**Six-axis assembly robot on its own stand**

**Who and why**
- Small assembly shops, labs and training centres want a robot arm that picks, turns and places light parts all shift.
- They order from our catalogue and install it themselves, so arm, floor stand and suction tool come as one station. They already own our controller.

**What it must do**
- Carry 2 kg at the tool face, with the load's centre up to 60 mm from the middle of that face in any direction.
- Reach 650 mm out from its centre, with the tool face pointing down 900 mm above the floor.
- Turn at least 280° at the base.
- Joint speeds: 100°/s at base and shoulder, 180°/s at the other four.
- Return to a taught point within ±0.1 mm.
- Hold its load in any pose when power fails.
- The suction tool lifts single parts of 0.4 kg.
- The stand has a round rest, at least 170 mm across, where an operator can lay and turn a part. It takes 500 N anywhere.

**Limits**
- Floor space of the stand: 1,100 × 750 mm.
- Mass: 300 kg in all.
- Dry indoor hall with a concrete floor that may be drilled.
- No power or signal cable may hang between moving links.

**Fits to**
- Tools: ISO 9409-1-31.5-4-M5.
- Controller: 200 V, 1,800 W of motors in all. Its leads end in a MIL-DTL-5015 28-11 and a MIL-DTL-38999 21-35 plug.
- Vacuum: 0.7 bar, 6 mm hose.

**Business**
- 200 a year.
- Works cost below €20,000 without the controller.
- We have a general machine and welding shop. Foundries, forges, moulders, sheet-metal, extrusion, gear and coating firms supply us.

## Design

**What the shoulder has to lift**

The worst static case is the arm stretched level. I choose 400 mm from shoulder to elbow, 380 mm to the wrist centre and 70 mm to the tool face. With the shoulder 1,240 mm above the floor and the tool pointing down at 900 mm, the wrist centre lies 270 mm below the shoulder. Geometry then allows √(780² − 270²) = 732 mm, so at 650 mm the elbow is still bent about 50°.

Where the motors sit decides the shoulder's torque. A 500 W servo weighs 5.7 kg. At the elbow, one would add 5.7 × 9.81 × 0.4 = 22 Nm. I put the motors of both shoulder and elbow on the upper arm's tail, where the pair takes off about 22 Nm. The three 100 W wrist motors go behind the elbow for the same reason. At the wrist they would cost 2.7 × 9.81 × 0.78 = 21 Nm.

My mass estimates then give 18 Nm for the load, 23 for a 3 kg wrist, 51 for 13 kg at the elbow and 31 for the upper arm, less 22 for the motors: about 100 Nm. One strain wave stage of 51:1 turns the motor's 1.5 Nm into only 77 Nm. A 3:1 bevel pair before it makes 153:1. The joint is rated at 140 Nm with a 280 Nm peak, and 120°/s needs 20 × 153 = 3,060 rpm.

The other axes follow the same way:
- **Elbow:** needs about 21 Nm and has 50, through 2:1 bevels, a belt and 51:1.
- **Roll:** about 3 Nm against 10.
- **Bend:** about 3 Nm against 7.
- **Tool flange:** 1.2 Nm against 5.
- **Base:** lifts nothing. Its inertia is about 17 kg m² with rotor and shaft, so 200 Nm brings it to 150°/s in 17 × 2.62 / 200 = 0.22 s.

Spur or planetary gears at the joints would put their play straight onto the tool, so every last stage is a strain wave gear. Play in the gears before it is divided: 0.05 mm at a wrist mitre's 10 mm radius is 0.29°, and after 80:1 it moves a point 130 mm out by under 0.01 mm.

**One arm beside the column, and a hollow way through it**

A forked upper arm would need two matched castings and a second bearing at each joint. I use one arm at the side, with a crossed roller bearing at each end to take the tilting moment. The forearm stays in the column's own plane, so there is no sideways offset to correct.

Cables may not hang between links, so axes 1 to 3 have hollow input shafts with a still tube inside. The harness is clamped on both sides of each joint and twists between. At the base, 160° over 0.47 m is 340°/m, and I buy cable for 360°/m. Motor 1's own leads leave the column lower down. Led straight out there, they would have only about 0.32 m to twist in, which makes 500°/m. So they are clamped at the column's top with the rest, turn over above the clamp and come back down beside it to their way out. They too twist over 0.47 m, and their life is still to be tested. At the shoulder, 110° over 0.39 m is 280°/m, but only if the twist passes the bend in the barrel. In the 0.22 m along the axis alone it would be 500°/m, so the loom must be tried there, and given a slack turn if it sticks. At the elbow there is too little length along the axis, so the harness takes one slack turn on an acetal guard. Only the tool's air hose crosses joints outside, in a loop past the wrist.

Bought hollow actuators would shorten the work. The cost aim rules them out for axes 1 to 4, so I buy bare gear sets and crossed roller bearings, and turn the shafts and covers ourselves. Axes 5 and 6 use complete size 14 units. Their drives run down the forearm as a rod inside a tube, so motor 5 also has to turn with the roll, and motor 6 with roll and bend. The controller corrects that.

**Castings, turned parts and a welded stand**

Milled from solid, the upper arm would start as a block of about 60 kg. A die-casting tool would not pay at 200 a year. So base, drum, lid, column, shoulder, upper arm, elbow housing, arm cover and hood are sand cast in A356, mostly with 6 to 8 mm walls and 1.1° of draft. The upper arm's two gear seats are milled in one set-up, which keeps its axes parallel. Neck and forearm are round and need true seats, so they are turned from 6061. The wrist's body, cheeks and knuckle are cut from the same alloy.

The column is 175 mm across with a 7 mm wall. That is for stiffness: at 280 Nm it tilts the tool by about 0.08 mm at 850 mm.

The stand is laser-cut plate and sawn tube in S235, welded, with screwed skirts. Four M30 jack bolts level it and four M16 anchors hold it; the model has their holes, but not yet the anchors. They are needed: a run into the shoulder's stop makes 7.5 kN × 0.107 m = 800 Nm for a moment, more than the weight alone resists sideways on the jacks (250 × 9.81 × 0.27 = 660 Nm). The rest stands on a channel at the deck's edge, and three ball units in its top let a part turn. A lever post and a sloping strap are also fixed to the top.

**Running into the stops**

At full speed the base carries about 58 J. A polyurethane buffer on the drum meets a post in the base, 2° past the range. Squeezed 15 mm, it peaks near 2 × 58 / 0.015 = 7.7 kN. Acting 50 mm above the post's collar, that bends the 20 mm post to about 490 MPa, so the post is 42CrMo4. It must be ordered quenched and tempered, to yield only at 750 MPa; the model doesn't say so yet. Shoulder and elbow stop on pins in the upper arm: the shoulder's carries a polyurethane pad, and the elbow's meets polyurethane blocks.

**Putting it together, and getting back in**

Each gear is stacked on its output link from one side, and ground pilots centre each part on the last. The forearm and wrist are built on the bench and slid into the elbow housing. The elbow joint and the shoulder are then screwed into the upper arm, and that group goes onto the column with four studs.

Every cable that passes the base joint ends in its own M12 plug under the base's floor, and the air hose in a union. The plugs are slim enough to pass the hollow base and shoulder joints one after another, so the looms are finished and tested beforehand. For service, the back half of the upper skirt comes off and the base's cover drops through a 380 mm window. The base belt is then changed without unwiring: plugs and lid screws are undone from below, and the column lifts with its loom.

**Check against the brief**

- **2 kg, 60 mm off:** met on estimated masses. The shoulder is the tightest of the main joints, about 100 of 140 Nm.
- **650 mm out at 900 mm height:** met, 732 mm by geometry.
- **Base turn:** met, 320°.
- **Speeds:** met by the drive ratings. The slowest are 120°/s at the shoulder and 200°/s at the elbow.
- **±0.1 mm:** to be tested.
- **Holding without power:** met for the arm, missed for a part on the cups. Every motor has a spring brake, and the shoulder's 2 Nm becomes 306 Nm at the joint. A part on the cups stays only while the cell's vacuum lasts, and can fall on someone. Before the valve that switches the cups, the vacuum line needs a non-return valve and a tank, sized for the cups' leakage until the part is taken off. That valve must keep the cups on the tank without power, and the whole is tested with the power off.
- **0.4 kg parts:** met on paper. A cup holds 16 N, a factor of 2 at 1 g upward with the part hanging under it. Swung or held sideways, the part relies on friction, and the speed allowed for that is still to be worked out. One cup works at a time, so this tool never uses the full 2 kg.
- **Rest:** 190 mm across, met. 500 N at its rim gives about 16 MPa in its post; balls, welds and deck are to be proof-loaded. Safe use by an operator is missed: the rest lies within the arm's sweep, so a light curtain or interlocked gate must stop the arm before a hand gets there, at a distance worked out from the measured stopping time. The model below has neither this guard, nor the vacuum tank with its valves, nor a shoulder stop worked out for its worst load, and these three hold up its release, with the other points left open here.
- **Floor space:** met, about 995 × 666 mm over the rest and the screw heads.
- **Mass:** about 250 kg estimated, to be weighed.
- **Dry hall, drilled floor:** met. The gears are sealed, and the stand has holes for its anchors.
- **Cables:** met. Only the air hose hangs between moving links.
- **Tool face, controller plugs, vacuum hose:** met. The motors are 200 V, 3 × 500 + 3 × 100 = 1,800 W.
- **200 a year:** met by the choice of processes; none needs a costly tool.
- **All shift:** not shown. Motor heat and the life of gears, belts and looms must be worked out for a full shift's cycle.
- **Cost:** not costed, so every piece must be priced against the €20,000. Sand casting, bare gear sets and shared motors serve it.

Some weak spots remain. After a full-speed crash at the base, the post's seat may take a slight set, so the buffer is renewed and the post's fit tried. The seat's pressure needs a sum, and a steel bush if the casting yields. If the arm is also falling, the shoulder's stop may see 12 kN. Its pin and seat, and the two dowels of the steel sector that its pad meets, must be worked out for that, not for 7.5 kN, and the stop proof-loaded. The stand's anchors are strong enough: even without the weight's help, at worst 12 kN × 0.107 m / 0.4 m = 3.2 kN pulls on two of them, and 1.6 kN each is little for M16 in sound concrete. Axes 4 to 6 have no hard stops and rely on absolute encoders. The controller's limits must be proved to stop them, or hard stops added. Axes 1 to 3 have incremental encoders and must find a reference switch after power-up. The upper arm's side walls may shrink near the rib beside the elbow, so the first castings are to be sectioned there.

design.py (build123d, millimetres) builds the pieces and their assembly, and ends with product, the parts list, where each made piece names the folder of its shop programs. Its other words: bodies: what moves as one, the first standing still; joins: how the copies of a body hold; joints: a tree, each at 0 in the pose drawn; couples: gears, screws, belts and cables; cables: drawn only; order: each copy with the way it comes from, and how far; show: about six seconds of the product at work; yearly: how many are made in a year; spec: the ratings, loads, sizes and flows of such a product; drives: what moves each axis; tools: tool points with their payload; tolerances: datums, sizes and fits that matter, by piece. Part 1 of 6:

FILE: design.py
import math
from collections import namedtuple
from functools import cache

from build123d import *


PLINTH_H, SHOULDER_H, UPPER_L, FORE_L, HAND_L = 560, 680, 400, 380, 70
BASE_TURN, HEADING, LEAN, ELBOW_BEND, ROLL_TURN, WRIST_BEND, FLANGE_TURN = -5, 120, -32.5, 99, 15, -45, 21
SWING = {"base": 160, "shoulder": 110, "elbow": 135, "roll": 180, "bend": 115, "flange": 270}  # to each side

# ---- Shop standards
DRAFT = math.tan(math.radians(1.1))
LEAD, PRESS, LIGHT_METAL_PRESS = 0.5, 0.04, 0.06  # lead-in chamfer; interference on a diameter in steel and in aluminium
SLIP, TURNED_PLAY, MILLED_PLAY, EASY = 0.03, 0.06, 0.1, 0.15  # play on a diameter: ground or bored, turned, milled, and between two large milled faces
PIN_SLOT = 2  # a dowel's slot is so much longer than the dowel is thick
SLEEVE_GRIP = 0.975  # a polyurethane sleeve's bore, as a share of the pin that it is pushed on
PITCH = {3: 0.5, 4: 0.7, 5: 0.8, 6: 1, 8: 1.25, 10: 1.5, 12: 1.75}
CLEAR = {3: 3.4, 4: 4.5, 5: 5.5, 6: 6.6, 8: 9, 10: 11, 12: 13.5}
SINK = {3: 6, 4: 8, 5: 10, 6: 11, 8: 15, 12: 22}
HEAD = {3: 5.5, 4: 7, 5: 8.5, 6: 10, 8: 13, 12: 18}
CONE_HEAD = 2.24  # ISO 10642 head, in diameters
Key = namedtuple("Key", "w h length sunk")  # DIN 6885 form A, and how deep it lies in its shaft
LOW_KEY, KEY3, KEY5, KEY6, MOTOR_KEY = Key(5, 3, 10, 1.9), Key(3, 3, 12, 1.8), Key(5, 5, 10, 3), Key(6, 6, 14, 3.5), Key(6, 6, 28, 3.5)
CIRCLIP = {17: (1, 16.2, 2.3), 22: (1.2, 21, 2.8), 34: (1.5, 32.3, 3.8), 42: (1.75, 39.5, 4.5), 52: (2, 49, 5.2)}  # DIN 471: thickness, groove and width, by shaft
SNAP_RING = {25: (1.2, 24.2, 1.75), 35: (1.5, 34, 2.3), 45: (1.5, 43.8, 2.3), 55: (1.5, 53.8, 2.3)}  # the same of lugless snap rings, type SW
RINGS = CIRCLIP | SNAP_RING
FLAT_R, FLAT_L, SHIM_T, WASHER_GAP, WASHER_T, WASHER_PRESS = 2.5, 5, 0.5, 1.5, 0.4, 0.2  # the flats are sunk in the wrist's 6 mm shafts
WASHER_WAVES = {32: 3, 37: 3, 47: 4, 58: 5, 72: 6}  # of a wave washer, by its bearing's seat
Clip = namedtuple("Clip", "d reach")  # rubber-lined P-clip DIN 3016: the bundle that it grips, and the distance of its screw
BASE_CLIP, TRUNK_CLIP, GUARD_CLIP, TAIL_CLIP, CLIP_W, CLIP_T = Clip(22, 20), Clip(16, 18), Clip(15, 17), Clip(12, 17), 12, 2  # each closes on its bundle and squeezes its lining
TRUNK_GLAND_WAY, HOOD_GLAND_WAY = 30, 17  # round the holes of a gland's insert


class Bearing(namedtuple("Bearing", "d outside w")):
    """A ball bearing, pressed on a journal ground to k5. Its outer ring is a slip fit: bonded where it locates the shaft, free under a wave washer where it floats."""

    journal = property(lambda b: round(b.d + (0.01 if b.d > 10 else 0.006), 3))
    seat = property(lambda b: round(b.outside + SLIP, 2))


# Ball bearings
B6811, B6809, B6807, B6805 = Bearing(55, 72, 9), Bearing(45, 58, 7), Bearing(35, 47, 7), Bearing(25, 37, 7)
B6904, B6804, B6800, B686 = Bearing(20, 37, 9), Bearing(20, 32, 7), Bearing(10, 19, 5), Bearing(6, 13, 5)


class Gear(namedtuple("Gear", "outside brim_circle m spline spline_circle pitch spline_w ring_w brim_t cover_t link_t seal bearing cam bore hub rear seat grip top guard_top bite spline_screw brim_screw")):
    """A hat-type strain wave gear in its crossed roller bearing. z = 0 lies between circular spline and inner ring; the input is at +z.
    Ground pilots centre each part on the last: inner ring on circular spline, flexspline in outer ring, input cover in flexspline.
    The elliptical cam is part of the hollow input shaft; cam is its mean diameter, the bore of the flexible bearing, and wave is what its long axis has more."""

    spline_count, brim_count, pilot, gap, lip, ratio = 16, 12, 3, 3, 1.5, 51
    recess = property(lambda g: round(g.outside + MILLED_PLAY, 2))
    spline_recess = property(lambda g: round(g.spline + SLIP, 2))
    output_face = property(lambda g: g.pilot - g.spline_w)
    input_face = property(lambda g: g.output_face + g.gap)
    brim = property(lambda g: g.ring_w + 1)
    cover = property(lambda g: g.brim + g.brim_t)
    floor = property(lambda g: g.cover + g.cover_t)
    heads = property(lambda g: g.floor + g.link_t)
    sunk = property(lambda g: g.spline_screw - g.spline_w - g.bite)
    race_thread = property(lambda g: g.brim_screw - g.heads + g.brim + 2)
    nose = property(lambda g: -g.spline_w - g.bearing.w)
    tip = property(lambda g: g.nose - NOSE_L)
    snap_z = property(lambda g: g.nose - SNAP_RING[g.bearing.d][0])
    wave = property(lambda g: round(g.pitch / (g.ratio - 1), 2))
    cam_ends = property(lambda g: (2 - g.spline_w, -3))
    brim_pilot = property(lambda g: g.brim_circle - g.m - 2)
    cover_pilot = property(lambda g: g.brim_circle - 2 * g.m - 2)
    cover_lip = property(lambda g: g.rear + g.bearing.w + WASHER_GAP)
    key_z = property(lambda g: g.seat + min(g.grip, 14) / 2)
    window = property(lambda g: g.brim_circle - CLEAR[g.m] - 7)
    ring_boss = property(lambda g: g.outside + 16)
    guard = property(lambda g: g.bore - 3)


# Sizes 40, 32, 25 and 17 for axes 1 to 4
G1 = Gear(170, 158, 6, 135, 122, 102, 20, 26, 5, 8, 12, 160, B6811, 75, 46, 52, 32, 57, 16, 78, 97, 10, 50, 35)
G2 = Gear(142, 132, 5, 110, 100, 81, 17, 22, 4, 6, 10, 130, B6809, 60, 36, 42, 27, 38, 18.5, 61, 100, 8, 40, 30)
G3 = Gear(110, 102, 4, 85, 77, 64, 14, 18, 4, 6, 10, 100, B6807, 45, 28, 34, 82, 89, 18, 111.3, 111.5, 6, 30, 30)
G4 = Gear(80, 74, 3, 60, 54, 43, 12, 16, 4, 5, 8, 72, B6805, 30, 16, 23, 21, 142, 18.5, 162, None, 5, 25, 25)
SEAL_W, SKIRT_H, GUARD_GRIP, NOSE_L = 6, 8, 10, 4

# ---- Plinth
DECK_X0, DECK_X1, DECK_W, DECK_H, DECK_R = -315, 540, 660, 252, 100
STEP_X, STEP_W, STEP_R, PLATE_T, SKIRT_T, STEP_LIP, SKIRT_GAP = 23, 540, 82, 15, 3, 2, 0.5
EDGE_BREAK = 0.5  # on the open cut edges of the plinth's plates and skirts
DECK_WINDOW, TOP_WINDOW, LEG_W, POST_W, POST_D, TUBE_WALL = 340, 380, 60, 120, 60, 5  # the base plate comes out through the top window
LEG_X, LEG_Y = (-130, 450), 265
LEGS = [(x, y) for x in LEG_X for y in (-LEG_Y, LEG_Y)]
POST_Y = STEP_W / 2 - STEP_LIP - SKIRT_T - POST_D / 2
SKIRT_SCREWS = [(x, z) for x in (-42, 42) for z in (DECK_H + 32, PLINTH_H - 32)]
DECK_SCREWS, END_SCREWS, LOW_SCREWS, LOW_SCREW_Z = range(-210, 511, 80), (-220, 0, 220), (-96, 254), 30
DECK_HOLES, TOP_HOLE, SPARE_HOLE = [(430, -240), (430, -145), (430, -50), (490, -280), (490, -40)], (-203, 189), 9
FLOOR_RAIL_W, FLOOR_RAIL_H, FLOOR_RAIL_T, ANCHOR_X, ANCHOR_D = 100, 50, 8, 230, 18  # four M16 anchors hold the plinth to the floor
JACK_X, JACK_Y, REAR_JACK = (-232, 328), 275, (-273, 265)  # the rear left one stands clear of the upper skirt, whose back half pulls off
JACKS = [(JACK_X[0], -JACK_Y), REAR_JACK, (JACK_X[1], -JACK_Y), (JACK_X[1], JACK_Y)]
JACK_D, JACK_PITCH, JACK_AF, JACK_HEAD, JACK_L, JACK_WAY = 30, 2, 46, 19, 260, 33
RAIL_X, RAIL_Y, RAIL_L, RAIL_W, RAIL_H = 522, 15, 300, 15, 20
REST_X, REST_Y, REST_D, REST_T, REST_TOP = -357, -60, 190, 42, 522
REST_PLATE_Z, REST_PLATE_X0, REST_PLATE_X1, REST_PLATE_W = 420, -400, -262, 150
CHANNEL_X, CHANNEL_W, CHANNEL_D, CHANNEL_WALL = -266, 120, 45, 6
SLEEVE_D, SLEEVE_H, SPINDLE_L, SPINDLE_Z, NUT_H = 54, 55, 290, 220, 24
BALL_CIRCLE, BALL_BODY, BALL_DEPTH = 128, 24, 12
LEVER_AT, LEVER_FOOT, LEVER_TOP, LEVER_H, HANDLE_D, HANDLE_L, HANDLE_Z, HANDLE_RISE = (264, -165), 48, 32, 120, 12, 105, 92, 40
HANDLE_SEAT, HANDLE_SPOT, HANDLE_PEG = 18, 14, 20  # the handle's hole starts on a spot face, so far from the post's axis; its peg goes to the bottom
STRAP_W, STRAP_T, STRAP_FLAT, STRAP_SLOPE, STRAP_BEND = 60, 10, 42, 35, 12

# ---- Base; z = 0 is the mounting face
BASE_R, SEAM_Z, JOINT_GAP, BASE_WALL = 200, 110, 3, 8
FLOOR_Z0, FLOOR_Z1, BASE_HUB_R, GEAR1_Z = 52, 60, 80, 100
FOOT_R, FOOT_W, FOOT_ROOT, FOOT_H, FOOT_BOLT, FOOT_PIN = 238, 72, 116, 72, (218, 14), (218, -18)
FEET, FOOT_EDGE, FOOT_BLEND, SPOT = (45, 135, 225, 315), 4, 5, 2
STOP_R, STOP_W, STOP_H, BUFFER_R, BUFFER_D, BUFFER_H = 235, 38, 60, 217, 28, 63
STOP_POST_D, STOP_POST_GRIP, BASE_CLIP_AT, BASE_CLIP_Z = 20, 50, (40, 24), 44
PAD_X, PAD_W, PAD_H, SOCKET_Y, SOCKET_Z = 204, 136, 58, 40, 29
Socket = namedtuple("Socket", "y hole flange pitch m")
POWER_SOCKET, SIGNAL_SOCKET, SOCKET_FLANGE_T = Socket(SOCKET_Y, 42, 51, 39.7, 4), Socket(-SOCKET_Y, 35, 40, 31.75, 3), 3  # square flanges of MIL-DTL-5015 shell 28 and MIL-DTL-38999 shell 21
PANEL_X, PANEL_L, PANEL_W, PANEL_H, PANEL_T, PANEL_SCREW = 150, 180, 25, 40, 4, (82, 15)  # the harness is parted at this panel under the floor
LINE_PITCH, LINE_ROWS, LINE_THREAD, LINE_PLUG_D, LINE_PLUG_L, LINE_TAIL = 19, (13, 31), 12, 15, 40, 12  # an M12 plug for each line
BAR_AT, BAR_L, BAR_W, BAR_WAYS, BAR_PITCH, BAR_SCREW_PITCH, EARTH_TURN = (40, 150), 86, 10, 8, 7, 74, 105  # earth bar
PLATE_D, PLATE_Z, PLATE_SCREW_R, BASE_PLATE_T = 374, 6, 172, 2
SWITCH1_R, SWITCH1_TURN, SWITCH_L, SWITCH_GAP, SWITCH_BOSS, CAM_D, CAM_Z, LUG_T = 150, -100, 60, 1, 24, 20, 100, 2
INDEX_W, INDEX_H, INDEX_T, INDEX_TICKS, INDEX_TURNS = 54, 11, 1, 11, (275, 271)

# ---- Drum, lid and column
DRUM_Z, LID_Z, LID_TOP, DRUM_WALL, DRUM_FLOOR, DRUM_HUB_R = SEAM_Z + JOINT_GAP, 178, 195, 7, 8, 95
LID_SCREW_R, LID_BOSS_R, LID_SCREW_TURNS, LID_PIN_TURNS = 182, 13, range(48, 360, 60), (20, 200)
LID_BORE, LID_WEB, LID_SPIGOT, SPIGOT_H, COLUMN_CIRCLE = 110, 9, 124, 4, 150
DOG_TURN, DOG_R, DOG_W, DOG_Z0, DOG_Z1, DOG_GAP, DOG_SPLAY = 235, 227, 30, 97, 150, 2, 8
DOG_BUFFER_R, DOG_BUFFER_Z, DOG_BUFFER_D, DOG_BUFFER_L, DOG_BUFFER_STUD = 214, 110, 25, 40, 8
LID_PIN_L, LID_PIN_GRIP = 35, 11  # the dowels lead the lid before the motor's pulley meets its belt
DRUM_RIB_T, DRUM_RIB_Z, SIGHT_D, SIGHT_Z, COLUMN_PIN_TURN = 8, 150, 25, 158, 22.5
TAG_R, TAG_TURNS = 164, (86, 96)
COLUMN_D, COLUMN_WALL, COLUMN_FOOT_R, COLUMN_FOOT_T, COLUMN_TOP = 175, 7, 158, 10, 501
GUSSET_R, GUSSET_Z, GUSSET_T, GUSSET_BLEND, GUSSETS = 148, 315, 14, 4, (0, 90, 180)
SQUARE, SQUARE_CORNER, SQUARE_T, SQUARE_SPIGOT, STUD_AT, STUD_L, STUD_BITE = 170, 13, 22, 150, 68, 75, 16
GROMMET_TURN, GROMMET_Z, GROMMET_D = 212, 350, 24
SHOULDER_PIN, THROAT, BRIDGE_W, BRIDGE_T, BRIDGE_PITCH, TRUNK_GLAND = (76, -38), 128, 70, 3, 139, 50

# ---- Drive of axis 1
MOTOR1_R, MOTOR1_TURN = 138.5, 248
STOOL_L, STOOL_W, STOOL_H, STOOL_SCREW, STOOL_FOOT = 92, 116, 55, (35, 50), 10
BASE_BELT_W, STOOL_SLIDE, PULLEY_WAY, PULLEY_RELIEF = 12, 3, 70, 26  # the stool slides both ways on its screws to fit and tension the belt

# ---- Servo motors; z = 0 is the flange's face
Motor = namedtuple("Motor", "across chamfer circle cap finned fin groove")
UPRIGHT = Motor(92, 17, 100, 80, (0, 90, 180, 270), 7.5, 3.5)
TAIL = Motor(116, 22, 130, 63, (0, 180), 12, 6)
CASE_L, MOTOR_FLANGE, FIN_DEPTH = 115, 12, 7
MOTOR_PILOT, MOTOR_SHAFT, MOTOR_SHAFT_L, STATOR_D, ROTOR_D = 80, 19, 40, 70, 42
SMALL_ACROSS, SMALL_L, SMALL_PILOT, SMALL_CIRCLE, SMALL_SHAFT, SMALL_SHAFT_L, SMALL_FLANGE = 55, 104, 40, 63, 9, 20, 7
SOCKET_D, SOCKET_L, UPRIGHT_SOCKETS = 12, 8, (-176, -160)  # keyed sockets on the motors
TAIL_SOCKETS = [(SOCKET_D, 18), (SOCKET_D, -18), (8, 0)]  # M12 power, M12 encoder and M8 brake, and their places along the flange's side
SMALL_PLUGS, SMALL_PLUG_W, SMALL_PLUG_H = (-50, -92, -72), 22, 12  # low right-angle plugs for power, encoder and brake

# ---- Shoulder; z = 0 is its flange's underside
SHOULDER_FLANGE, NECK_FOOT, NECK_TOP, BARREL_D, BARREL_END, BARREL_EDGE, NECK_BLEND = 49, 168, 150, 160, -196, 18, 10
BARREL_Z, OUTPUT_Y = SHOULDER_H - COLUMN_TOP, 97
BARREL_WALL, BARREL_WEB, CAP_HOLE, CAP_D, CAP_T, CAP_CIRCLE = 7, 30, 92, 122, 5, 108

# ---- Stops and reference cams of axes 2 and 3
# A thick pad on a pin in the arm meets the ends of a sector on the shoulder; a second pin runs in a groove of the elbow housing, and meets a buffer block at each end
# Each takes the loaded arm and its rotor at full speed, 30 J at the shoulder, in about 10 mm and with 7.5 kN at most


class Stop(namedtuple("Stop", "d r out")):
    """The pin, its distance from the axis, and how far it stands out of the arm."""

    seat = property(lambda s: round(s.d - PRESS, 2))


STOP2, STOP3, STOP_PIN_L, STOP_BOSS_WALL, STOP_PAD_D, STOP_PAD_H, OVERRUN = Stop(20, 107, 18), Stop(16, 65, 13), 50, 9, 50, 17, 2
SECTOR_R0, SECTOR_R1, SECTOR_T, SECTOR_TURN, SECTOR_CORNER, SECTOR_PLAY = 62, 118, 15, 20, 7, 0.2
SECTOR_HALF = round(180 - SWING["shoulder"] - OVERRUN - math.degrees(math.asin(STOP_PAD_D / 2 / STOP2.r)), 1)
SECTOR_SCREW_R, SECTOR_SCREW_TURNS, SECTOR_PIN_TURNS = 71, (-25, 0, 25), (-44, 44)  # from the sector's middle
SECTOR_PIN_DEPTH, SECTOR_PIN_POINT = 11, 2.4  # the dowels' holes in the shoulder, and the drill's point under them
PAD_WAY_R, PAD_WAY_HALF, PAD_WAY_Y = (79, 134), 28, 81  # the pad passes the shoulder's neck over a milled flat
STOP3_TURN, STOP_GROOVE_DEPTH, BLOCK_R, BLOCK_L, BLOCK_W, BLOCK_ROOM, BLOCK_PEG, PEG_X = 180, 11, 63, 30, 17, 22, 4, 9
SWITCH2_R, SWITCH3_R, SWITCH3_TURN, CAM_GROOVE_W, CAM_GROOVE_DEPTH = 97, 83, 215, 12, 5  # each switch is on through one half of its axis's range, and off through the other

# ---- Upper arm; x runs from axis 2 to axis 3, z along them from the column's middle
ARM_Z0, ARM_Z1, COVER_Z, ARM_TAIL, ARM_END_R, ARM_EDGE = OUTPUT_Y + JOINT_GAP, 232, 250, -124, 93, 5
ARM_BACK, ARM_FRONT, ARM_BULGE = -78, 186, [(-50, 197, 200), (98, 190, 200)]
ARM_WALL, TAIL_WALL, COVER_WALL, RIB_T, RIB_Z, RIBS = 6, 17, 4.5, 6, 136, (128, 290)
COVER_SCREWS = [(-104, 175), (-104, -66), (168, 155), (168, -73), (481, 0)]
COVER_LUGS = [(90, 25), (180, 25), (70, 8), (270, 8), (0, 8)]  # the way to the wall, and the reach along it
TAIL_MOTORS, MOTOR_Z, PLUG_Z = (0, 130), 178, 113
GREASE_RIB_T = 16
COUNTER_AT, COUNTER_BEARINGS, COUNTER_SEAT, COUNTER_END, WHEEL_SEAT = (-53, TAIL_MOTORS[1]), (110, 187), 204, 220, 149.5
WELL_D, WELL_BORE, WELL_TOP, WELL_NECK, WELL_PILOT, WELL_CIRCLE, WELL_LID_T, SHANK_WAY = 84, 61, 198, 52, 64, 73, 5, 34  # grease case of the elbow's bevel gears
CROWN_CASE, CROWN_ROOM, CROWN_TOP, CROWN_LID_T, CROWN_CIRCLE, CROWN_SEAL_X = 118, 88, 208, 8, 104, 54  # grease case of the shoulder's bevel gears
PINION_SEAL, PINION_SPOT, LID_SEAL, LIP_SEAL_W = 42, 54, 45, 7
COUNTER_TRACK, COUNTER_SEAL, COUNTER_SEAL_W = 19, 30, 6
PINION_BEARING, PINION_BEARING_SEAT, PINION_NECK, PINION_NECK_X = 74, 47.02, 64, -73  # the shoulder pinion's own bearing, in a neck behind the grease case
BELT_Z, BELT_W, ROLLER_D, ROLLER_W, ROLLER_ALONG, ROLLER_APART, ROLLER_Z = 205, 9, 30, 14, 250, 28, 202
SWING_L, SWING_W, SWING_T, ROLLER_STUD = 30, 25, 12, 25
GUARD_D, GUARD_T, GUARD_RECESS, GUARD_CIRCLE, GUARD_TURN, GUARD_POST = 138, 6, 3, 124, 230, 70
LOOP_BACK, LOOP_SIDE, LOOP_AHEAD = 50, 56, 54  # the harness's slack turn on the pulley guard, from axis 3
TRUNK_AT, TRUNK_L, TRUNK_W, TRUNK_H, TRUNK_PITCH, TRUNK_POST = (132, -12), 64, 60, 34, 40, 60
ARM_BOARD_AT, ARM_BOARD_Z, SWITCH_BOSS_Z = (215, -32), 140, 116
LEAD_HOLES, ROLLER_BOSS, BOARD_BOSS = (50, 80), 28, 11

# ---- Bought bevel gears: module, teeth, the mate's teeth, face width, bore, hub, its two ends from the apex, key, and the place of its set screw
# A pinion is solid under its teeth; the motor's shaft sits in a blind bore in its shank
Bevel = namedtuple("Bevel", "module teeth mate face bore hub hub0 hub1 key screw")
SHOULDER_PINION = Bevel(1.5, 18, 54, 12, MOTOR_SHAFT, 32, 43, 118, MOTOR_KEY, 100)
SHOULDER_CROWN = Bevel(1.5, 54, 18, 12, G2.hub, 54, 11, 28.5, LOW_KEY, None)
ELBOW_PINION = Bevel(1.5, 18, 36, 9, MOTOR_SHAFT, 32, 28.5, 65, MOTOR_KEY, 50)
ELBOW_WHEEL = Bevel(1.5, 36, 18, 9, 22, 34, 11, 28.5, KEY6, None)
TUBE_MITRE = Bevel(1, 20, 20, 4, 10, 18, 11, 18, None, 14.5)
WRIST_MITRE = Bevel(1, 20, 20, 4, 6, 14, 11, 18, None, 14.5)

# ---- HTD pulleys: pitch, teeth, width, bore, hub, its length, key, set screw. Those without a key are set on a flat or in a hole of their shaft
Pulley = namedtuple("Pulley", "pitch teeth w bore hub hub_l key m")
BASE_MOTOR_PULLEY, BASE_PULLEY = Pulley(5, 24, 14, MOTOR_SHAFT, 34, 70, MOTOR_KEY, 5), Pulley(5, 66, 14, G1.hub, 0, 0, LOW_KEY, 0)
COUNTER_PULLEY, ELBOW_PULLEY = Pulley(5, 36, 11, 17, 0, 0, KEY5, 0), Pulley(5, 36, 11, G3.hub, 39, 5, LOW_KEY, 0)
ROLL_MOTOR_PULLEY, ROLL_PULLEY = Pulley(3, 24, 7, SMALL_SHAFT, 18, 22, KEY3, 3), Pulley(3, 40, 7, G4.hub, 34, 9.5, LOW_KEY, 4)
BEND_MOTOR_PULLEY, TUBE_PULLEY, WRIST_PULLEY = Pulley(3, 24, 7, SMALL_SHAFT, 18, 10, KEY3, 3), Pulley(3, 24, 7, 10, 0, 0, None, 3), Pulley(3, 20, 7, 6, 0, 0, None, 3)
Tooth = namedtuple("Tooth", "pitch_line groove depth flank tip back")  # pitch circle less outside; the groove's round bottom, depth and flank angle; tip radius; the belt's back
HTD = {5: Tooth(1.14, 3.2, 2.15, 6, 0.45, 1.7), 3: Tooth(0.76, 1.9, 1.25, 15, 0.3, 1.2)}
SMALL_BELT_W, PULLEY_FLANGE, BELT_PLAY = 6, 2, 0.5  # the two pulleys of a belt have their flanges on opposite sides

# ---- Elbow housing and hood; z runs along the forearm, x toward the upper arm
HOOD_Y, HOOD_W, HOOD_H, HOOD_FLAT, HOOD_CROWN, HOOD_R = -14, 148, 274, 108, 88, 10
HOOD_Z, HOOD_BACK, HOOD_SLOPE, HOOD_FLANGE, GROOVE_AT, GROOVE_D, GROOVE_TURN = -30, -173, -147, 16, (37, 124), 16, 50
HOOD_WALL, CASE_WALL, MOTOR_PLATE_T = 4.5, 6, 8
CASE_Z, CASE_SHOULDER, CASE_FRONT, CASE_NOSE, DISC_T = HOOD_Z + MOTOR_PLATE_T, 0, 60, 124, 17
CASE_FRONT_T, CASE_BORE, CASE_HUB, PLATE_SCREW_AT, PLATE_PIN_AT = 12, 50, 108, (54, 84), (67, -56)
ROLL_MOTOR_Y, BEND_MOTOR_Y, SPACER_L, SPACER_SLOT, SPACER_SPIGOT = 68.6, -72, 32, 20, 1.5
ROLL_BELT_Z, BEND_BELT_Z, HOOD_BOARD_AT, POST_L, HARNESS_AT, HOOD_GLAND, AIR_OUT_AT = -6, -18, (-49, -2), 10, (48, 0), 25, (20, -11)
SLIDE_W, SLIDE_SIDE, SLIDE_T, SLIDE_SCREW, SLIDE_TRAVEL = 86, 52, 5, (35, 16), 2.5  # motors 4 and 5 stand on slotted plates, which move both ways to fit and tension their belts
BELT_WINDOW, BELT_WINDOW_Y = 50, 31  # through these the belts are reached
BOARD_L, BOARD_W, BOARD_T, BOARD_HOLES = 80, 36, 1.6, [(x, y) for x in (-35, 35) for y in (-13, 13)]
SUPPLY_PLUG, BRAKE_PLUGS, SWITCH_PLUGS = (-19, -11), [(-18, 11), (0, 11), (18, 11)], [(8, -11), (22, -11)]

# ---- Neck, forearm and the shafts inside them
NECK_D, FOREARM_D, FOREARM_Z0, FOREARM_DOME, FOREARM_Z1, FOREARM_NOSE, RING_W = 98, 122, 98, 168, 203, 100, 12
GEAR4_Z, NECK_CIRCLE, NECK_BORE, FOREARM_BORE, WRIST_PILOT, WRIST_CIRCLE, RING_SEAT = 154, 89, 81, 110, 70, 84, 118
TUBE_D, TUBE_BORE, TUBE_Z0, ROD_D, DOG_POINT, DOG_SCREW_L = 12, 7, -20, 6, 2, 5
COUPLING_D, COUPLING_Z0, COUPLING_L, COUPLING_HUB, ROD_SHIM = 18, -59, 30, 9, 1

# ---- Wrist; x runs along the forearm from the wrist centre, z is axis 5
BODY_X0, BODY_FLANGE, BODY_D, BODY_W, BODY_STEP, BODY_X1, BODY_NOSE, BODY_CHAMFER = FOREARM_Z1 - FORE_L, 8, 96, 64, -117.5, -39, 20, 11
CHEEK_Z, CHEEK_T, CHEEK_R, CHEEK_X0, CHEEK_COVER_H, CHEEK_WALL, CHEEK_ROOF = 32, 12, 31, -117, 13, 2, 1.5
WRIST_PLUG_X, WRIST_PLUG_TURN = -137, 28  # a countersunk screw shuts the sight hole to the tube's front bearing
BEND_X, FLANGE_X, CAVITY_W, CAVITIES, TUBE_BEARING_X, BODY_BORE = -97, -61, 30, [(-116, -86), (-81, -47)], -127, 44
IDLER_AT, IDLER_THROW, IDLER_Z, IDLER_ROOM, IDLER_TURNS = (-34, 14), 2.5, 47, 26, (-17, 11)  # an eccentric idler on each cheek belt
CHEEK_SCREWS, CHEEK_PINS = [(x, y) for x in (-108, -62) for y in (-23, 23)], [(-94, -24), (-94, 24)]
CHEEK_COVER_SCREWS = [(x, y) for x in (-78, -52) for y in (-25, 25)]
BOSS_Z, BOSS_D, SHAFT_Z0, WRIST_PULLEY_Z = 19, 20, 7, 46.5
UNIT_D, UNIT_L, UNIT_OUT, UNIT_BOSS, UNIT_CIRCLE, UNIT_INNER, UNIT_OUTER, UNIT_RATIO = 55, 22, 40, 24, 48, 26, 32, 80  # flat size 14 gear unit
KNUCKLE_R, KNUCKLE_TOP, KNUCKLE_STEP, KNUCKLE_NOSE, BEND_UNIT_Z = 27, 19.5, 29, 38, 18
KNUCKLE_BORE, KNUCKLE_ROOF, TRUNNION_D, TRUNNION_CIRCLE = 34, 13, 50, 41
TOOL_FLANGE_D, TOOL_CIRCLE, TOOL_RECESS, TOOL_FLANGE_T = 40, 31.5, 20, HAND_L - KNUCKLE_NOSE - UNIT_L  # ISO 9409-1-31.5-4-M5
TOOL_RECESS_DEPTH, TOOL_SPIGOT_STEM = 4, 12

# ---- Suction tool; z = 0 is the flange's face
BEAM_X0, BEAM_X1, BEAM_Y, BEAM_W, BEAM_H, BEAM_T, BEAM_RIB, TOOL_GROOVE = -30, 186, 31, 52, 14, 4, 3, 4
FINGER_AT, FINGER_TURN, FINGER_L, FINGER_W, FINGER_SCREWS = (138, -8), -7, 150, 20, (12, 36)
CUPS, CUP_D, BRANCH_AT, BRANCH_STEM = ((100, 1, 68), (86, -1, 34)), 20, (107, 4), 11  # place along the finger, side, length


# ======== Sketch and feature helpers
ADD, CUT = Mode.ADD, Mode.SUBTRACT
ALONG_X, ALONG_Y = Plane.YZ, Plane((0, 0, 0), (0, 0, 1), (0, 1, 0))


def polar(r, turn):
    return r * math.cos(math.radians(turn)), r * math.sin(math.radians(turn))


def circle(d, count, start=0):
    return [polar(d / 2, start + 360 * k / count) for k in range(count)]


def four(x, y):
    return [(x, y), (-x, y), (-x, -y), (x, -y)]


def moved(points, x, y, turn=0):
    c, s = polar(1, turn)
    return [(x + c * p[0] - s * p[1], y + s * p[0] + c * p[1], *p[2:]) for p in points]


def rectangle(x0, x1, y0, y1, r=0):
    return [(x0, y0, r), (x1, y0, r), (x1, y1, r), (x0, y1, r)]


def outline(points, plane=Plane.XY):
    """A face through corners (x, y), or (x, y, radius) where they are rounded."""
    at, spans = [Vector(*p[:2]) for p in points], []
    for k, p in enumerate(points):
        a, b = (at[k - 1] - at[k]).normalized(), (at[(k + 1) % len(at)] - at[k]).normalized()
        r, half = p[2] if len(p) > 2 else 0, math.radians(a.get_angle(b)) / 2
        back = r / math.tan(half)
        spans.append((at[k] + a * back, at[k] + (a + b).normalized() * (r / math.sin(half) - r) if r else None, at[k] + b * back))
    edges = []
    for (a, mid, b), (following, *_) in zip(spans, spans[1:] + spans[:1]):
        edges += [Edge.make_three_point_arc(a, mid, b)] if mid is not None else []
        edges += [Edge.make_line(b, following)] if (b - following).length > 1e-5 else []
    return plane * Face(Wire(edges))


def inset(points, by):
    """A counter-clockwise outline with every side moved in; by is one number, or one for the side after each corner."""
    by, at, out = by if isinstance(by, list) else [by] * len(points), [Vector(*p[:2]) for p in points], []
    for k, p in enumerate(points):
        a, b = (at[k] - at[k - 1]).normalized(), (at[(k + 1) % len(at)] - at[k]).normalized()
        q = at[k] + (b * by[k - 1] - a * by[k]) * (1 / a.cross(b).Z)
        out.append((q.X, q.Y, max(p[2] - min(by[k - 1], by[k]), 2) if len(p) > 2 and p[2] else 0))
    return out


def prism(points, z0, z1, mode=ADD, plane=Plane.XY):
    return extrude(outline(points, plane.offset(z0)), z1 - z0, dir=plane.z_dir, mode=mode)


def tapered(points, z0, z1, mode=ADD, plane=Plane.XY, slope=DRAFT):
    """A prism with draft, which is largest at z0."""
    return loft([outline(points, plane.offset(z0)), outline(inset(points, abs(z1 - z0) * slope), plane.offset(z1))], ruled=True, mode=mode)


def revolved(points, mode=ADD, plane=Plane.XY, at=(0, 0)):
    """Turns a profile of (r, z) about the plane's normal."""
    origin = plane.from_local_coords((*at, 0))
    return revolve(outline(points, Plane(origin, plane.x_dir, -plane.y_dir)), Axis(origin, plane.z_dir), mode=mode)


def disc(d, z0, z1, mode=ADD, plane=Plane.XY, at=(0, 0), bore=0):
    return revolved(rectangle(bore / 2, d / 2, z0, z1), mode, plane, at)


def boss(d, z0, z1, mode=ADD, plane=Plane.XY, at=(0, 0)):
    """A cast boss with draft, which is largest at z0."""
    return revolved([(0, z0), (d / 2, z0), (d / 2 - abs(z1 - z0) * DRAFT, z1), (0, z1)], mode, plane, at)


def turned(z0, outside, inside=(), lead=LEAD, plane=Plane.XY):
    """A turned shape from z0 on. outside and inside are steps (diameter, z at which it ends). Outer edges are chamfered."""
    side = lambda steps: [(d / 2, z) for (d, z1), (_, z_from) in zip(steps, [(0, z0), *steps]) for z in (z_from, z1)]
    at = [Vector(*p) for p in side(list(outside)) + side(list(inside) or [(0, outside[-1][1])])[::-1]]
    points = []
    for k, p in enumerate(at):
        a, b = p - at[k - 1], at[(k + 1) % len(at)] - p
        c = min(lead, a.length / 3, b.length / 3)
        points += [p - a.normalized() * c, p + b.normalized() * c] if p.X > 0 and a.cross(b).Z > 0 and c > 0.15 else [p]
    return revolved([(p.X, p.Y) for p in points], ADD, plane)


def spots(points, z=0, down=False, plane=Plane.XY):
    """Places on a face at height z. Their z points out of the face: up, or down."""
    return [plane.location * Pos(x, y, z) * Rot(180 * down, 0, 0) for x, y in points]


def radial(r, z, turn=0):
    """A place on a round face; its z points away from the axis."""
    return Rot(0, 0, turn) * Pos(r, 0, z) * Rot(0, 90, 0)


def sunk(places, profile):
    tool = Solid.revolve(outline([(0, 0), *profile, (0, profile[-1][1])], Plane.XZ), 360, Axis.Z)
    add([place * tool for place in places], mode=CUT)


def drill(places, *steps):
    """Holes in steps of (diameter, depth)."""
    sunk(places, [(d / 2, -z) for (d, z1), (_, z0) in zip(steps, [(0, 0), *steps]) for z in (z0, z1)])


def bore(places, *steps):
    """Bores in steps of (diameter, depth), with a lead-in to each seat."""
    profile = []
    for (d, z1), (wider, z0) in zip(steps, [(math.inf, 0), *steps]):
        profile += [(d / 2 + LEAD, -z0), (d / 2, -z0 - LEAD)] if wider - d >= 8 else [(d / 2, -z0)]
        profile.append((d / 2, -z1))
    sunk(places, profile)


def tap(places, m, bite, pitch=None):
    """Blind threads for screws that go in by bite."""
    pitch = pitch or PITCH[m]
    drill(places, (m, bite + 1.5 * pitch), (round(m - pitch + 0.001, 1), bite + 3.5 * pitch))


def counterbore(places, m, sink, depth):
    drill(places, (SINK[m], sink), (CLEAR[m], depth))


def countersink(places, m, depth, tapped=False):
    d = m if tapped else CLEAR[m]
    sunk(places, [(CONE_HEAD * m / 2, 0), (d / 2, (d - CONE_HEAD * m) / 2), (d / 2, -depth)])


def slot(at, length, w, turn=0):
    """A round-ended slot; length is over all."""
    return moved(rectangle(-length / 2, length / 2, -w / 2, w / 2, w / 2), *at, turn)


def pin_slot(pins, d):
    """The second of two dowels stands in a slot along their line, so that it sets only the turn."""
    (x0, y0), (x1, y1) = pins
    return slot((x1, y1), d + PIN_SLOT, d + SLIP, math.degrees(math.atan2(y1 - y0, x1 - x0)))


def arc_slot(r, w, turn0, turn1):
    """A face: a round-ended slot along a circle."""
    side = lambda radius: [polar(radius, t) for t in (turn0, (turn0 + turn1) / 2, turn1)]
    end = lambda turn, way: moved([(r - w / 2, 0), (r, way * w / 2), (r + w / 2, 0)], 0, 0, turn)
    return Face(Wire([Edge.make_three_point_arc(*arc) for arc in (side(r - w / 2), end(turn1, 1), side(r + w / 2), end(turn0, -1))]))


def key_top(d, key):
    """The radius to which a keyway is broached."""
    return d / 2 + key.h - key.sunk + 0.2


def keyway(d, key, z0, z1, turn=0):
    prism(moved(rectangle(0, key_top(d, key), -key.w / 2, key.w / 2), 0, 0, turn), z0, z1, CUT)


def keyseat(d, key, z):
    """In a shaft's +x side, with its middle at z."""
    prism(slot((0, z), key.length, key.w, 90), d / 2 - key.sunk, d, CUT, ALONG_X)


def clip_groove(d, z):
    """The groove's diameter and its two sides, for a circlip that stands on z."""
    t, groove, _ = RINGS[d]
    return groove, z, z + t + 0.1


def circlip_groove(d, z):
    groove, z0, z1 = clip_groove(d, z)
    disc(2 * d, z0, z1, CUT, bore=groove)


def cross_hole(d, outside, z, turn=0):
    drill([radial(outside / 2, z, turn)], (d, outside))


def flat(z, turn=0):
    """A set screw's flat, sunk in a shaft's +x side, with its middle at z."""
    prism(moved(rectangle(FLAT_R, 2 * FLAT_R, -2 * FLAT_R, 2 * FLAT_R), 0, 0, turn), z - FLAT_L / 2, z + FLAT_L / 2, CUT)


def hexagon(af):
    return circle(af / math.cos(math.pi / 6), 6)


def tangent(point, centre, r, side):
    """The direction, in degrees, of the line from point that touches a circle on its left (1) or right (-1)."""
    dx, dy = centre[0] - point[0], centre[1] - point[1]
    return math.degrees(math.atan2(dy, dx) + side * math.asin(r / math.hypot(dx, dy)))


def tooth_angle(module, teeth, r, backlash):
    """Half the angle that a 20 degree involute tooth takes at radius r."""
    involute, pressure = lambda a: math.tan(a) - a, math.radians(20)
    return (math.pi - backlash / module * 2) / (2 * teeth) + involute(pressure) - involute(math.acos(min(1, module * teeth / 2 * math.cos(pressure) / r)))


def bevel_point(b, inward, modules):
    """(r, z) on a bevel gear: so far in from the heel along the pitch cone, and so many modules above it."""
    s, c = polar(1, math.degrees(math.atan2(b.mate, b.teeth)))
    far = b.module * b.teeth / 2 / s
    along, high = far - inward, modules * b.module * (1 - inward / far)
    return along * s + high * c, along * c - high * s


# ======== Hole patterns that two pieces share
def spline_screws(g):
    return circle(g.spline_circle, g.spline_count)


def brim_screws(g):
    return circle(g.brim_circle, g.brim_count, 180 / g.brim_count)


def socket_screws(s):
    return four(s.pitch / 2, s.pitch / 2)


FOOT_BOLTS = [moved([FOOT_BOLT], 0, 0, turn)[0] for turn in FEET]
FOOT_PINS = [moved([FOOT_PIN], 0, 0, turn)[0] for turn in FEET[::2]]
PLATE_SCREWS = circle(2 * PLATE_SCREW_R, 4, 45)
LID_SCREWS, LID_PINS = [polar(LID_SCREW_R, t) for t in LID_SCREW_TURNS], [polar(LID_SCREW_R, t) for t in LID_PIN_TURNS]
COLUMN_SCREWS, COLUMN_PIN, STUDS = circle(COLUMN_CIRCLE, 8), polar(COLUMN_CIRCLE / 2, COLUMN_PIN_TURN), four(STUD_AT, STUD_AT)
BRIDGE_SCREWS, TAG_SCREWS = circle(BRIDGE_PITCH, 2), [polar(TAG_R, t) for t in TAG_TURNS]
PANEL_HOLES = [(way * PANEL_SCREW[0], PANEL_SCREW[1]) for way in (-1, 1)]
PANEL_SCREWS, BAR_HOLES = moved([(x, -y) for x, y in PANEL_HOLES], PANEL_X, 0, -90), circle(BAR_SCREW_PITCH, 2)
MOTOR1_AT, SWITCH1_AT, EARTH_AT = polar(MOTOR1_R, MOTOR1_TURN), polar(SWITCH1_R, SWITCH1_TURN), polar(SWITCH1_R, EARTH_TURN)
STOOL_SCREWS, BALLS = four(*STOOL_SCREW), circle(BALL_CIRCLE, 3, 32)
CAP_SCREWS, WELL_SCREWS, CROWN_SCREWS = circle(CAP_CIRCLE, 4, 45), circle(WELL_CIRCLE, 4, 45), circle(CROWN_CIRCLE, 4, 45)
GUARD_HOLES = circle(GUARD_CIRCLE, 3, GUARD_TURN)
SECTOR_SCREWS, SECTOR_PINS = ([polar(SECTOR_SCREW_R, SECTOR_TURN + turn) for turn in turns] for turns in (SECTOR_SCREW_TURNS, SECTOR_PIN_TURNS))
GUARD_SCREWS, STOP_PINS = moved(GUARD_HOLES, UPPER_L, 0), [polar(STOP2.r, SECTOR_TURN - 180), *moved([polar(STOP3.r, STOP3_TURN)], UPPER_L, 0)]
SWITCH2_AT, SWITCH3_AT = polar(SWITCH2_R, SECTOR_TURN - SECTOR_HALF + SWING["shoulder"] + OVERRUN), moved([polar(SWITCH3_R, SWITCH3_TURN)], UPPER_L, 0)[0]
BELT_TURN = math.degrees(math.atan2(-COUNTER_AT[1], UPPER_L - COUNTER_AT[0]))
ROLLERS, SWING_PIVOTS = (moved([(x, -ROLLER_APART), (x, ROLLER_APART)], *COUNTER_AT, BELT_TURN) for x in (ROLLER_ALONG, ROLLER_ALONG - SWING_L))
SWING_Z, TRUNK_Z, TRUNK_SCREWS = ROLLER_Z - SWING_T, ARM_BOARD_Z + TRUNK_POST, moved(circle(TRUNK_PITCH, 2), *TRUNK_AT)
ARM_BOARD_SCREWS, HOOD_BOARD_SCREWS = moved(BOARD_HOLES, *ARM_BOARD_AT), moved(BOARD_HOLES, *HOOD_BOARD_AT, 90)
HOOD_SCREWS, MOTOR_PLATE_SCREWS = moved(four(*GROOVE_AT), 0, HOOD_Y), moved(four(*PLATE_SCREW_AT), 0, HOOD_Y)
MOTOR_PLATE_PINS = moved(four(*PLATE_PIN_AT)[::2], 0, HOOD_Y)
SMALL_SCREWS, SLIDE_SCREWS, NECK_SCREWS, NECK_PIN = circle(SMALL_CIRCLE, 4, 45), four(*SLIDE_SCREW), circle(NECK_CIRCLE, 6), polar(NECK_CIRCLE / 2, 30)
WRIST_SCREWS, WRIST_PIN = four(*polar(WRIST_CIRCLE / 2, 20)), (WRIST_CIRCLE / 2, 0)
UNIT_THREADS = circle(UNIT_INNER, 8, 22.5) + circle(UNIT_OUTER, 4)
UNIT_SCREWS, KNUCKLE_SCREWS, TRUNNION_SCREWS = circle(UNIT_CIRCLE, 4, 45), UNIT_THREADS[1:7], circle(TRUNNION_CIRCLE, 4, 45)
FLANGE_SCREWS, FLANGE_PIN, TOOL_SCREWS, TOOL_PIN = circle(UNIT_OUTER, 4, 22.5), (-UNIT_OUTER / 2, 0), circle(TOOL_CIRCLE, 4, 45), (TOOL_CIRCLE / 2, 0)
FLANGE_THREADS = [(x, -y) for x, y in FLANGE_SCREWS]
FINGER_HOLES = moved([(x, 0) for x in FINGER_SCREWS], *FINGER_AT, FINGER_TURN)
GEAR2_Z, GEAR3_Z = ARM_Z0 - G2.input_face, ARM_Z0 - G3.input_face
TAIL_FACE = Plane((ARM_TAIL, 0, MOTOR_Z), (0, -1, 0), (-1, 0, 0))
TAIL_SCREWS = [p for y in TAIL_MOTORS for p in moved(circle(TAIL.circle, 4, 45), -y, 0)]


# ======== Joint seats
def output_seat(g, face, guard=True):
    """Pilot and threads for the circular spline, the input shaft's front bearing and the guard tube. face is the link's face on the axis."""
    b, deep = g.bearing, g.pilot + g.bearing.w
    bore([face], (g.spline_recess, g.pilot), (b.seat, deep), (b.outside - 3, deep + NOSE_L + 3), *[(g.guard, deep + NOSE_L + 6 + GUARD_GRIP)] * guard)
    tap([face * p for p in spots(spline_screws(g), -g.pilot)], g.m, g.bite)


def input_seat(g, face):
    """Bore and screw ring for the outer ring, the flexspline's brim and the input cover."""
    deep = g.floor - g.input_face
    bore([face], (g.recess, deep), (g.window, deep + g.link_t))
    drill([face * p for p in spots(brim_screws(g), -deep)], (CLEAR[g.m], g.link_t))


# ======== Base
BASE_HUB_Z = GEAR1_Z + G1.output_face
FOOT = [(BASE_R - 18, -FOOT_ROOT / 2), (FOOT_R, -FOOT_W / 2, 8), (FOOT_R, FOOT_W / 2, 8), (BASE_R - 18, FOOT_ROOT / 2)]
ACCESS_HOLES = moved(LID_SCREWS, 0, 0, HEADING - BASE_TURN)  # way in for the lid's screws

def base_body():
    top, well = BASE_R - SEAM_Z * DRAFT, BASE_R - BASE_WALL - 1
    with BuildPart() as foot:
        tapered(FOOT, 0, FOOT_H)
        fillet(foot.edges().group_by(Axis.Z)[-1].sort_by(Axis.X)[1:], FOOT_EDGE)
    with BuildPart() as body:
        revolved([(0, 0), (BASE_R, 0), (top, SEAM_Z, 2), (0, SEAM_Z)])
        add([Rot(0, 0, turn) * foot.part for turn in FEET])
        fillet(body.edges(Select.NEW).filter_by_position(Axis.Z, 1, SEAM_Z), FOOT_BLEND)
        tapered(rectangle(-STOP_R, 10 - BASE_R, -STOP_W / 2, STOP_W / 2, 6), 0, STOP_H)
        tapered(rectangle(BASE_R - 25, PAD_X + 3, -PAD_W / 2, PAD_W / 2, 6), 0, PAD_H)
        revolved([(0, BASE_HUB_Z), (BASE_HUB_R, BASE_HUB_Z), (BASE_HUB_R + 1, FLOOR_Z1, 5), (well - 1, FLOOR_Z1, 3), (well, SEAM_Z + 1), (0, SEAM_Z + 1)], CUT)
    return body.part


def base_room():
    """The cable room under the floor."""
    r = BASE_R - BASE_WALL
    with BuildPart() as room:
        revolved([(0, -1), (r, -1), (r - 1, FLOOR_Z0, 2), (0, FLOOR_Z0)])
        for turn in FEET:
            tapered(moved(rectangle(PLATE_SCREW_R - 10, r + 5, -10, 10, 8), 0, 0, turn), FLOOR_Z0 + 1, PLATE_Z, CUT)
            tapered(moved(rectangle(BASE_HUB_R - 16, PLATE_SCREW_R, -4.5, 4.5), 0, 0, turn), FLOOR_Z0 + 1, FLOOR_Z0 - 22, CUT)
        boss(16, FLOOR_Z0 + 1, BASE_CLIP_Z, CUT, at=BASE_CLIP_AT)
    return room.part


def make_base():
    body, room = base_body(), base_room()
    with BuildPart() as base:
        add(body)
        add(room, mode=CUT)
        prism(rectangle(PAD_X, PAD_X + 10, -PAD_W / 2 - 1, PAD_W / 2 + 1), -1, PAD_H + 1, CUT)
        output_seat(G1, Pos(0, 0, BASE_HUB_Z))
        drill(spots([(0, 0)], BASE_HUB_Z), (G1.guard, BASE_HUB_Z))
        counterbore(spots(FOOT_BOLTS, FOOT_H), 12, SPOT, FOOT_H)
        drill(spots(FOOT_PINS, FOOT_H), (8, FOOT_H))
        drill(spots([(-BUFFER_R, 0)], STOP_H), (BUFFER_D + 1, SPOT), (STOP_POST_D, STOP_H))
        tap(spots([BASE_CLIP_AT], BASE_CLIP_Z, True), 5, 10)
        tap(spots(PLATE_SCREWS, PLATE_Z, True), 4, 8)
        drill(spots([SWITCH1_AT], FLOOR_Z1), (8, FLOOR_Z1 - FLOOR_Z0))  # M8 x 1
        drill(spots([EARTH_AT], FLOOR_Z1), (6, FLOOR_Z1 - FLOOR_Z0))  # M6 for the earth wire
        drill(spots(ACCESS_HOLES, FLOOR_Z1 + 2), (SINK[6] + 1, 13))
        drill(spots(PANEL_SCREWS + moved(BAR_HOLES, *BAR_AT), FLOOR_Z1), (5, FLOOR_Z1 - FLOOR_Z0))  # M5
        for s in (POWER_SOCKET, SIGNAL_SOCKET):
            drill(spots([(s.y, SOCKET_Z)], PAD_X, plane=ALONG_X), (s.hole, 26))
            tap(spots(moved(socket_screws(s), s.y, SOCKET_Z), PAD_X, plane=ALONG_X), s.m, 7)
        drill(spots([(0, SOCKET_Z)], PAD_X, plane=ALONG_X), (12, 22))  # M12 x 1.5
    return base.part


def make_stop_post():
    """Pressed deep into the base; a buffer on the drum's dog meets its sleeve 2 degrees past each end of the range."""
    with BuildPart() as post:
        turned(-STOP_POST_GRIP, [(STOP_POST_D + LIGHT_METAL_PRESS, 0), (BUFFER_D - 2, SPOT), (STOP_POST_D, SPOT + BUFFER_H)], lead=1)
    return post.part


LINE_PLACES = [((k - 3.5) * LINE_PITCH, z) for k in range(8) for z in LINE_ROWS]
MOTOR_LINES, SIGNAL_LINES, HOSE_LINE = (
    [Pos(x, PANEL_T, z) * Rot(-90, 0, 0) for x, z in places] for places in (LINE_PLACES[:6], LINE_PLACES[8:], [(-LINE_PITCH / 2, sum(LINE_ROWS) / 2)])
)


def make_plug_panel():
    """An angle under the base's floor, with a socket for each line of the harness."""
    w, h, t = PANEL_W, PANEL_H, PANEL_T
    with BuildPart() as panel:
        prism([(0, 0), (w, 0), (w, t), (t, t), (t, h), (0, h)], -PANEL_L / 2, PANEL_L / 2, plane=ALONG_X)
        drill(MOTOR_LINES + SIGNAL_LINES + HOSE_LINE, (LINE_THREAD, t))  # M12 x 1
        drill(spots(PANEL_HOLES, t), (CLEAR[5], t))
    return panel.part


# ======== Drum, lid and column
DRUM_FACE, DRUM_RING, CAM_AT = GEAR1_Z + G1.input_face, GEAR1_Z + G1.heads, polar(SWITCH1_R, SWITCH1_TURN + BASE_TURN - HEADING)


def dog_outline(r0, r1, corner=0):
    """The dog's flanks are splayed, so that each buffer points at the stop post."""
    half = lambda r: DOG_W / 2 + (r - DOG_BUFFER_R) * math.tan(math.radians(DOG_SPLAY))
    return moved([(r, way * half(r), corner) for r, way in ((r0, -1), (r1, -1), (r1, 1), (r0, 1))], 0, 0, DOG_TURN)


def drum_body():
    with BuildPart() as body:
        revolved([(0, DRUM_FACE), (DRUM_HUB_R - 1, DRUM_FACE), (DRUM_HUB_R, DRUM_Z, 4), (BASE_R - (LID_Z - DRUM_Z) * DRAFT, DRUM_Z, 1.5), (BASE_R, LID_Z - 1.5), (BASE_R - 1.5, LID_Z), (0, LID_Z)])
        tapered(dog_outline(BASE_R + DOG_GAP, DOG_R, 3), DOG_Z1, DOG_Z0)
        tapered(dog_outline(BASE_R - 6, DOG_R - 6), DOG_Z1, DRUM_Z + 2)
        boss(CAM_D, DRUM_Z + 1, CAM_Z, at=CAM_AT)  # cam for the reference switch
    return body.part


def drum_room():
    """The belt room. Eight ribs carry the column's moment from the rim to the hub."""
    r, floor = BASE_R - DRUM_WALL, DRUM_Z + DRUM_FLOOR
    with BuildPart() as room:
        revolved([(0, DRUM_RING), (DRUM_HUB_R - 2, DRUM_RING), (DRUM_HUB_R - 1, floor, 4), (r - 1.5, floor, 4), (r, LID_Z + 1), (0, LID_Z + 1)])
        for turn in (*LID_SCREW_TURNS, *LID_PIN_TURNS):
            tapered(moved(rectangle(LID_SCREW_R - LID_BOSS_R, BASE_R + LID_BOSS_R, -LID_BOSS_R, LID_BOSS_R, 7), 0, 0, turn), floor - 1, LID_Z + 2, CUT)
            tapered(moved(rectangle(DRUM_HUB_R - 5, LID_SCREW_R, -DRUM_RIB_T / 2, DRUM_RIB_T / 2), 0, 0, turn), floor - 1, DRUM_RIB_Z, CUT)
    return room.part


SIGHT = radial(BASE_R, SIGHT_Z, MOTOR1_TURN)  # here the belt is hooked over the motor's pulley and its tension is tried
DOG_SIDE = DOG_W / 2 - (DOG_Z1 - DOG_BUFFER_Z) * DRAFT / math.cos(math.radians(DOG_SPLAY))
DOG_BUFFERS = [
    Rot(0, 0, DOG_TURN) * Pos(DOG_BUFFER_R, way * DOG_SIDE, DOG_BUFFER_Z) * Rot(0, 0, way * DOG_SPLAY) * Rot(-way * (90 + math.degrees(math.atan(DRAFT))), 0, 0) for way in (1, -1)
]
LID_PIN_SLOT, LID_PIN_DEPTH = pin_slot(LID_PINS, 8), LID_PIN_L - LID_PIN_GRIP + 1


def make_drum():
    body, room = drum_body(), drum_room()
    with BuildPart() as drum:
        add(body)
        add(room, mode=CUT)
        input_seat(G1, Pos(0, 0, DRUM_FACE) * Rot(180, 0, 0))
        counterbore(spots(LID_SCREWS, DRUM_Z, True), 6, 4, LID_Z - DRUM_Z)
        drill(spots(LID_PINS, LID_Z), (CLEAR[6], LID_Z - DRUM_Z))
        drill(spots(LID_PINS[:1], LID_Z), (8, LID_PIN_DEPTH))
        prism(LID_PIN_SLOT, LID_Z - LID_PIN_DEPTH, LID_Z, CUT)
        tap(DOG_BUFFERS, 6, DOG_BUFFER_STUD)
        drill([SIGHT], (SIGHT_D, DRUM_WALL + 3))
    return drum.part


def lid_body():
    spigot = (LID_SPIGOT - EASY) / 2
    with BuildPart() as body:
        revolved([(0, LID_Z), (BASE_R - 1.5, LID_Z), (BASE_R, LID_Z + 1.5), (BASE_R - 0.4, LID_TOP, 6), (spigot, LID_TOP), (spigot, LID_TOP + SPIGOT_H - LEAD), (spigot - LEAD, LID_TOP + SPIGOT_H), (0, LID_TOP + SPIGOT_H)])
    return body.part


def lid_room():
    """The relief in the underside."""
    with BuildPart() as room:
        revolved([(90, LID_Z - 1), (156, LID_Z - 1), (153, LID_TOP - LID_WEB, 4), (93, LID_TOP - LID_WEB, 4)])
        prism(moved(rectangle(-STOOL_L, STOOL_L, -STOOL_W / 2 - 4, STOOL_W / 2 + 4), *MOTOR1_AT, MOTOR1_TURN), LID_Z - 2, LID_TOP, CUT)
    return room.part


def make_lid():
    body, room = lid_body(), lid_room()
    with BuildPart() as lid:
        add(body)
        add(room, mode=CUT)
        bore(spots([(0, 0)], LID_TOP + SPIGOT_H), (LID_BORE, 30))
        bore(spots([MOTOR1_AT], LID_TOP), (PULLEY_WAY, 30))
        drill(spots([COLUMN_PIN], LID_TOP), (8, 13))
        tap(spots(TAG_SCREWS, LID_TOP), 5, 8)
        drill(spots(moved(STOOL_SCREWS, *MOTOR1_AT, MOTOR1_TURN), LID_TOP), (6, LID_TOP - LID_Z))
        counterbore(spots(COLUMN_SCREWS, LID_Z, True), 8, 8, LID_TOP - LID_Z)
        tap(spots(LID_SCREWS, LID_Z, True), 6, 9)
        drill(spots(LID_PINS, LID_Z, True), (8, LID_PIN_GRIP + 1))
    return lid.part


SQUARE_EDGE = SQUARE / 2 * (1 - DRAFT) + 1  # draft to both sides of the parting
SQUARE_HALF = [(SQUARE_EDGE, SQUARE / 2 - SQUARE_CORNER, 3), (SQUARE_EDGE - SQUARE_CORNER, SQUARE / 2, 3)]
SQUARE_SIDE = [(x, -y, r) for x, y, r in SQUARE_HALF[::-1]] + [(SQUARE / 2 + 1, 0)] + SQUARE_HALF
COLUMN_SQUARE = SQUARE_SIDE + moved(SQUARE_SIDE, 0, 0, 180)
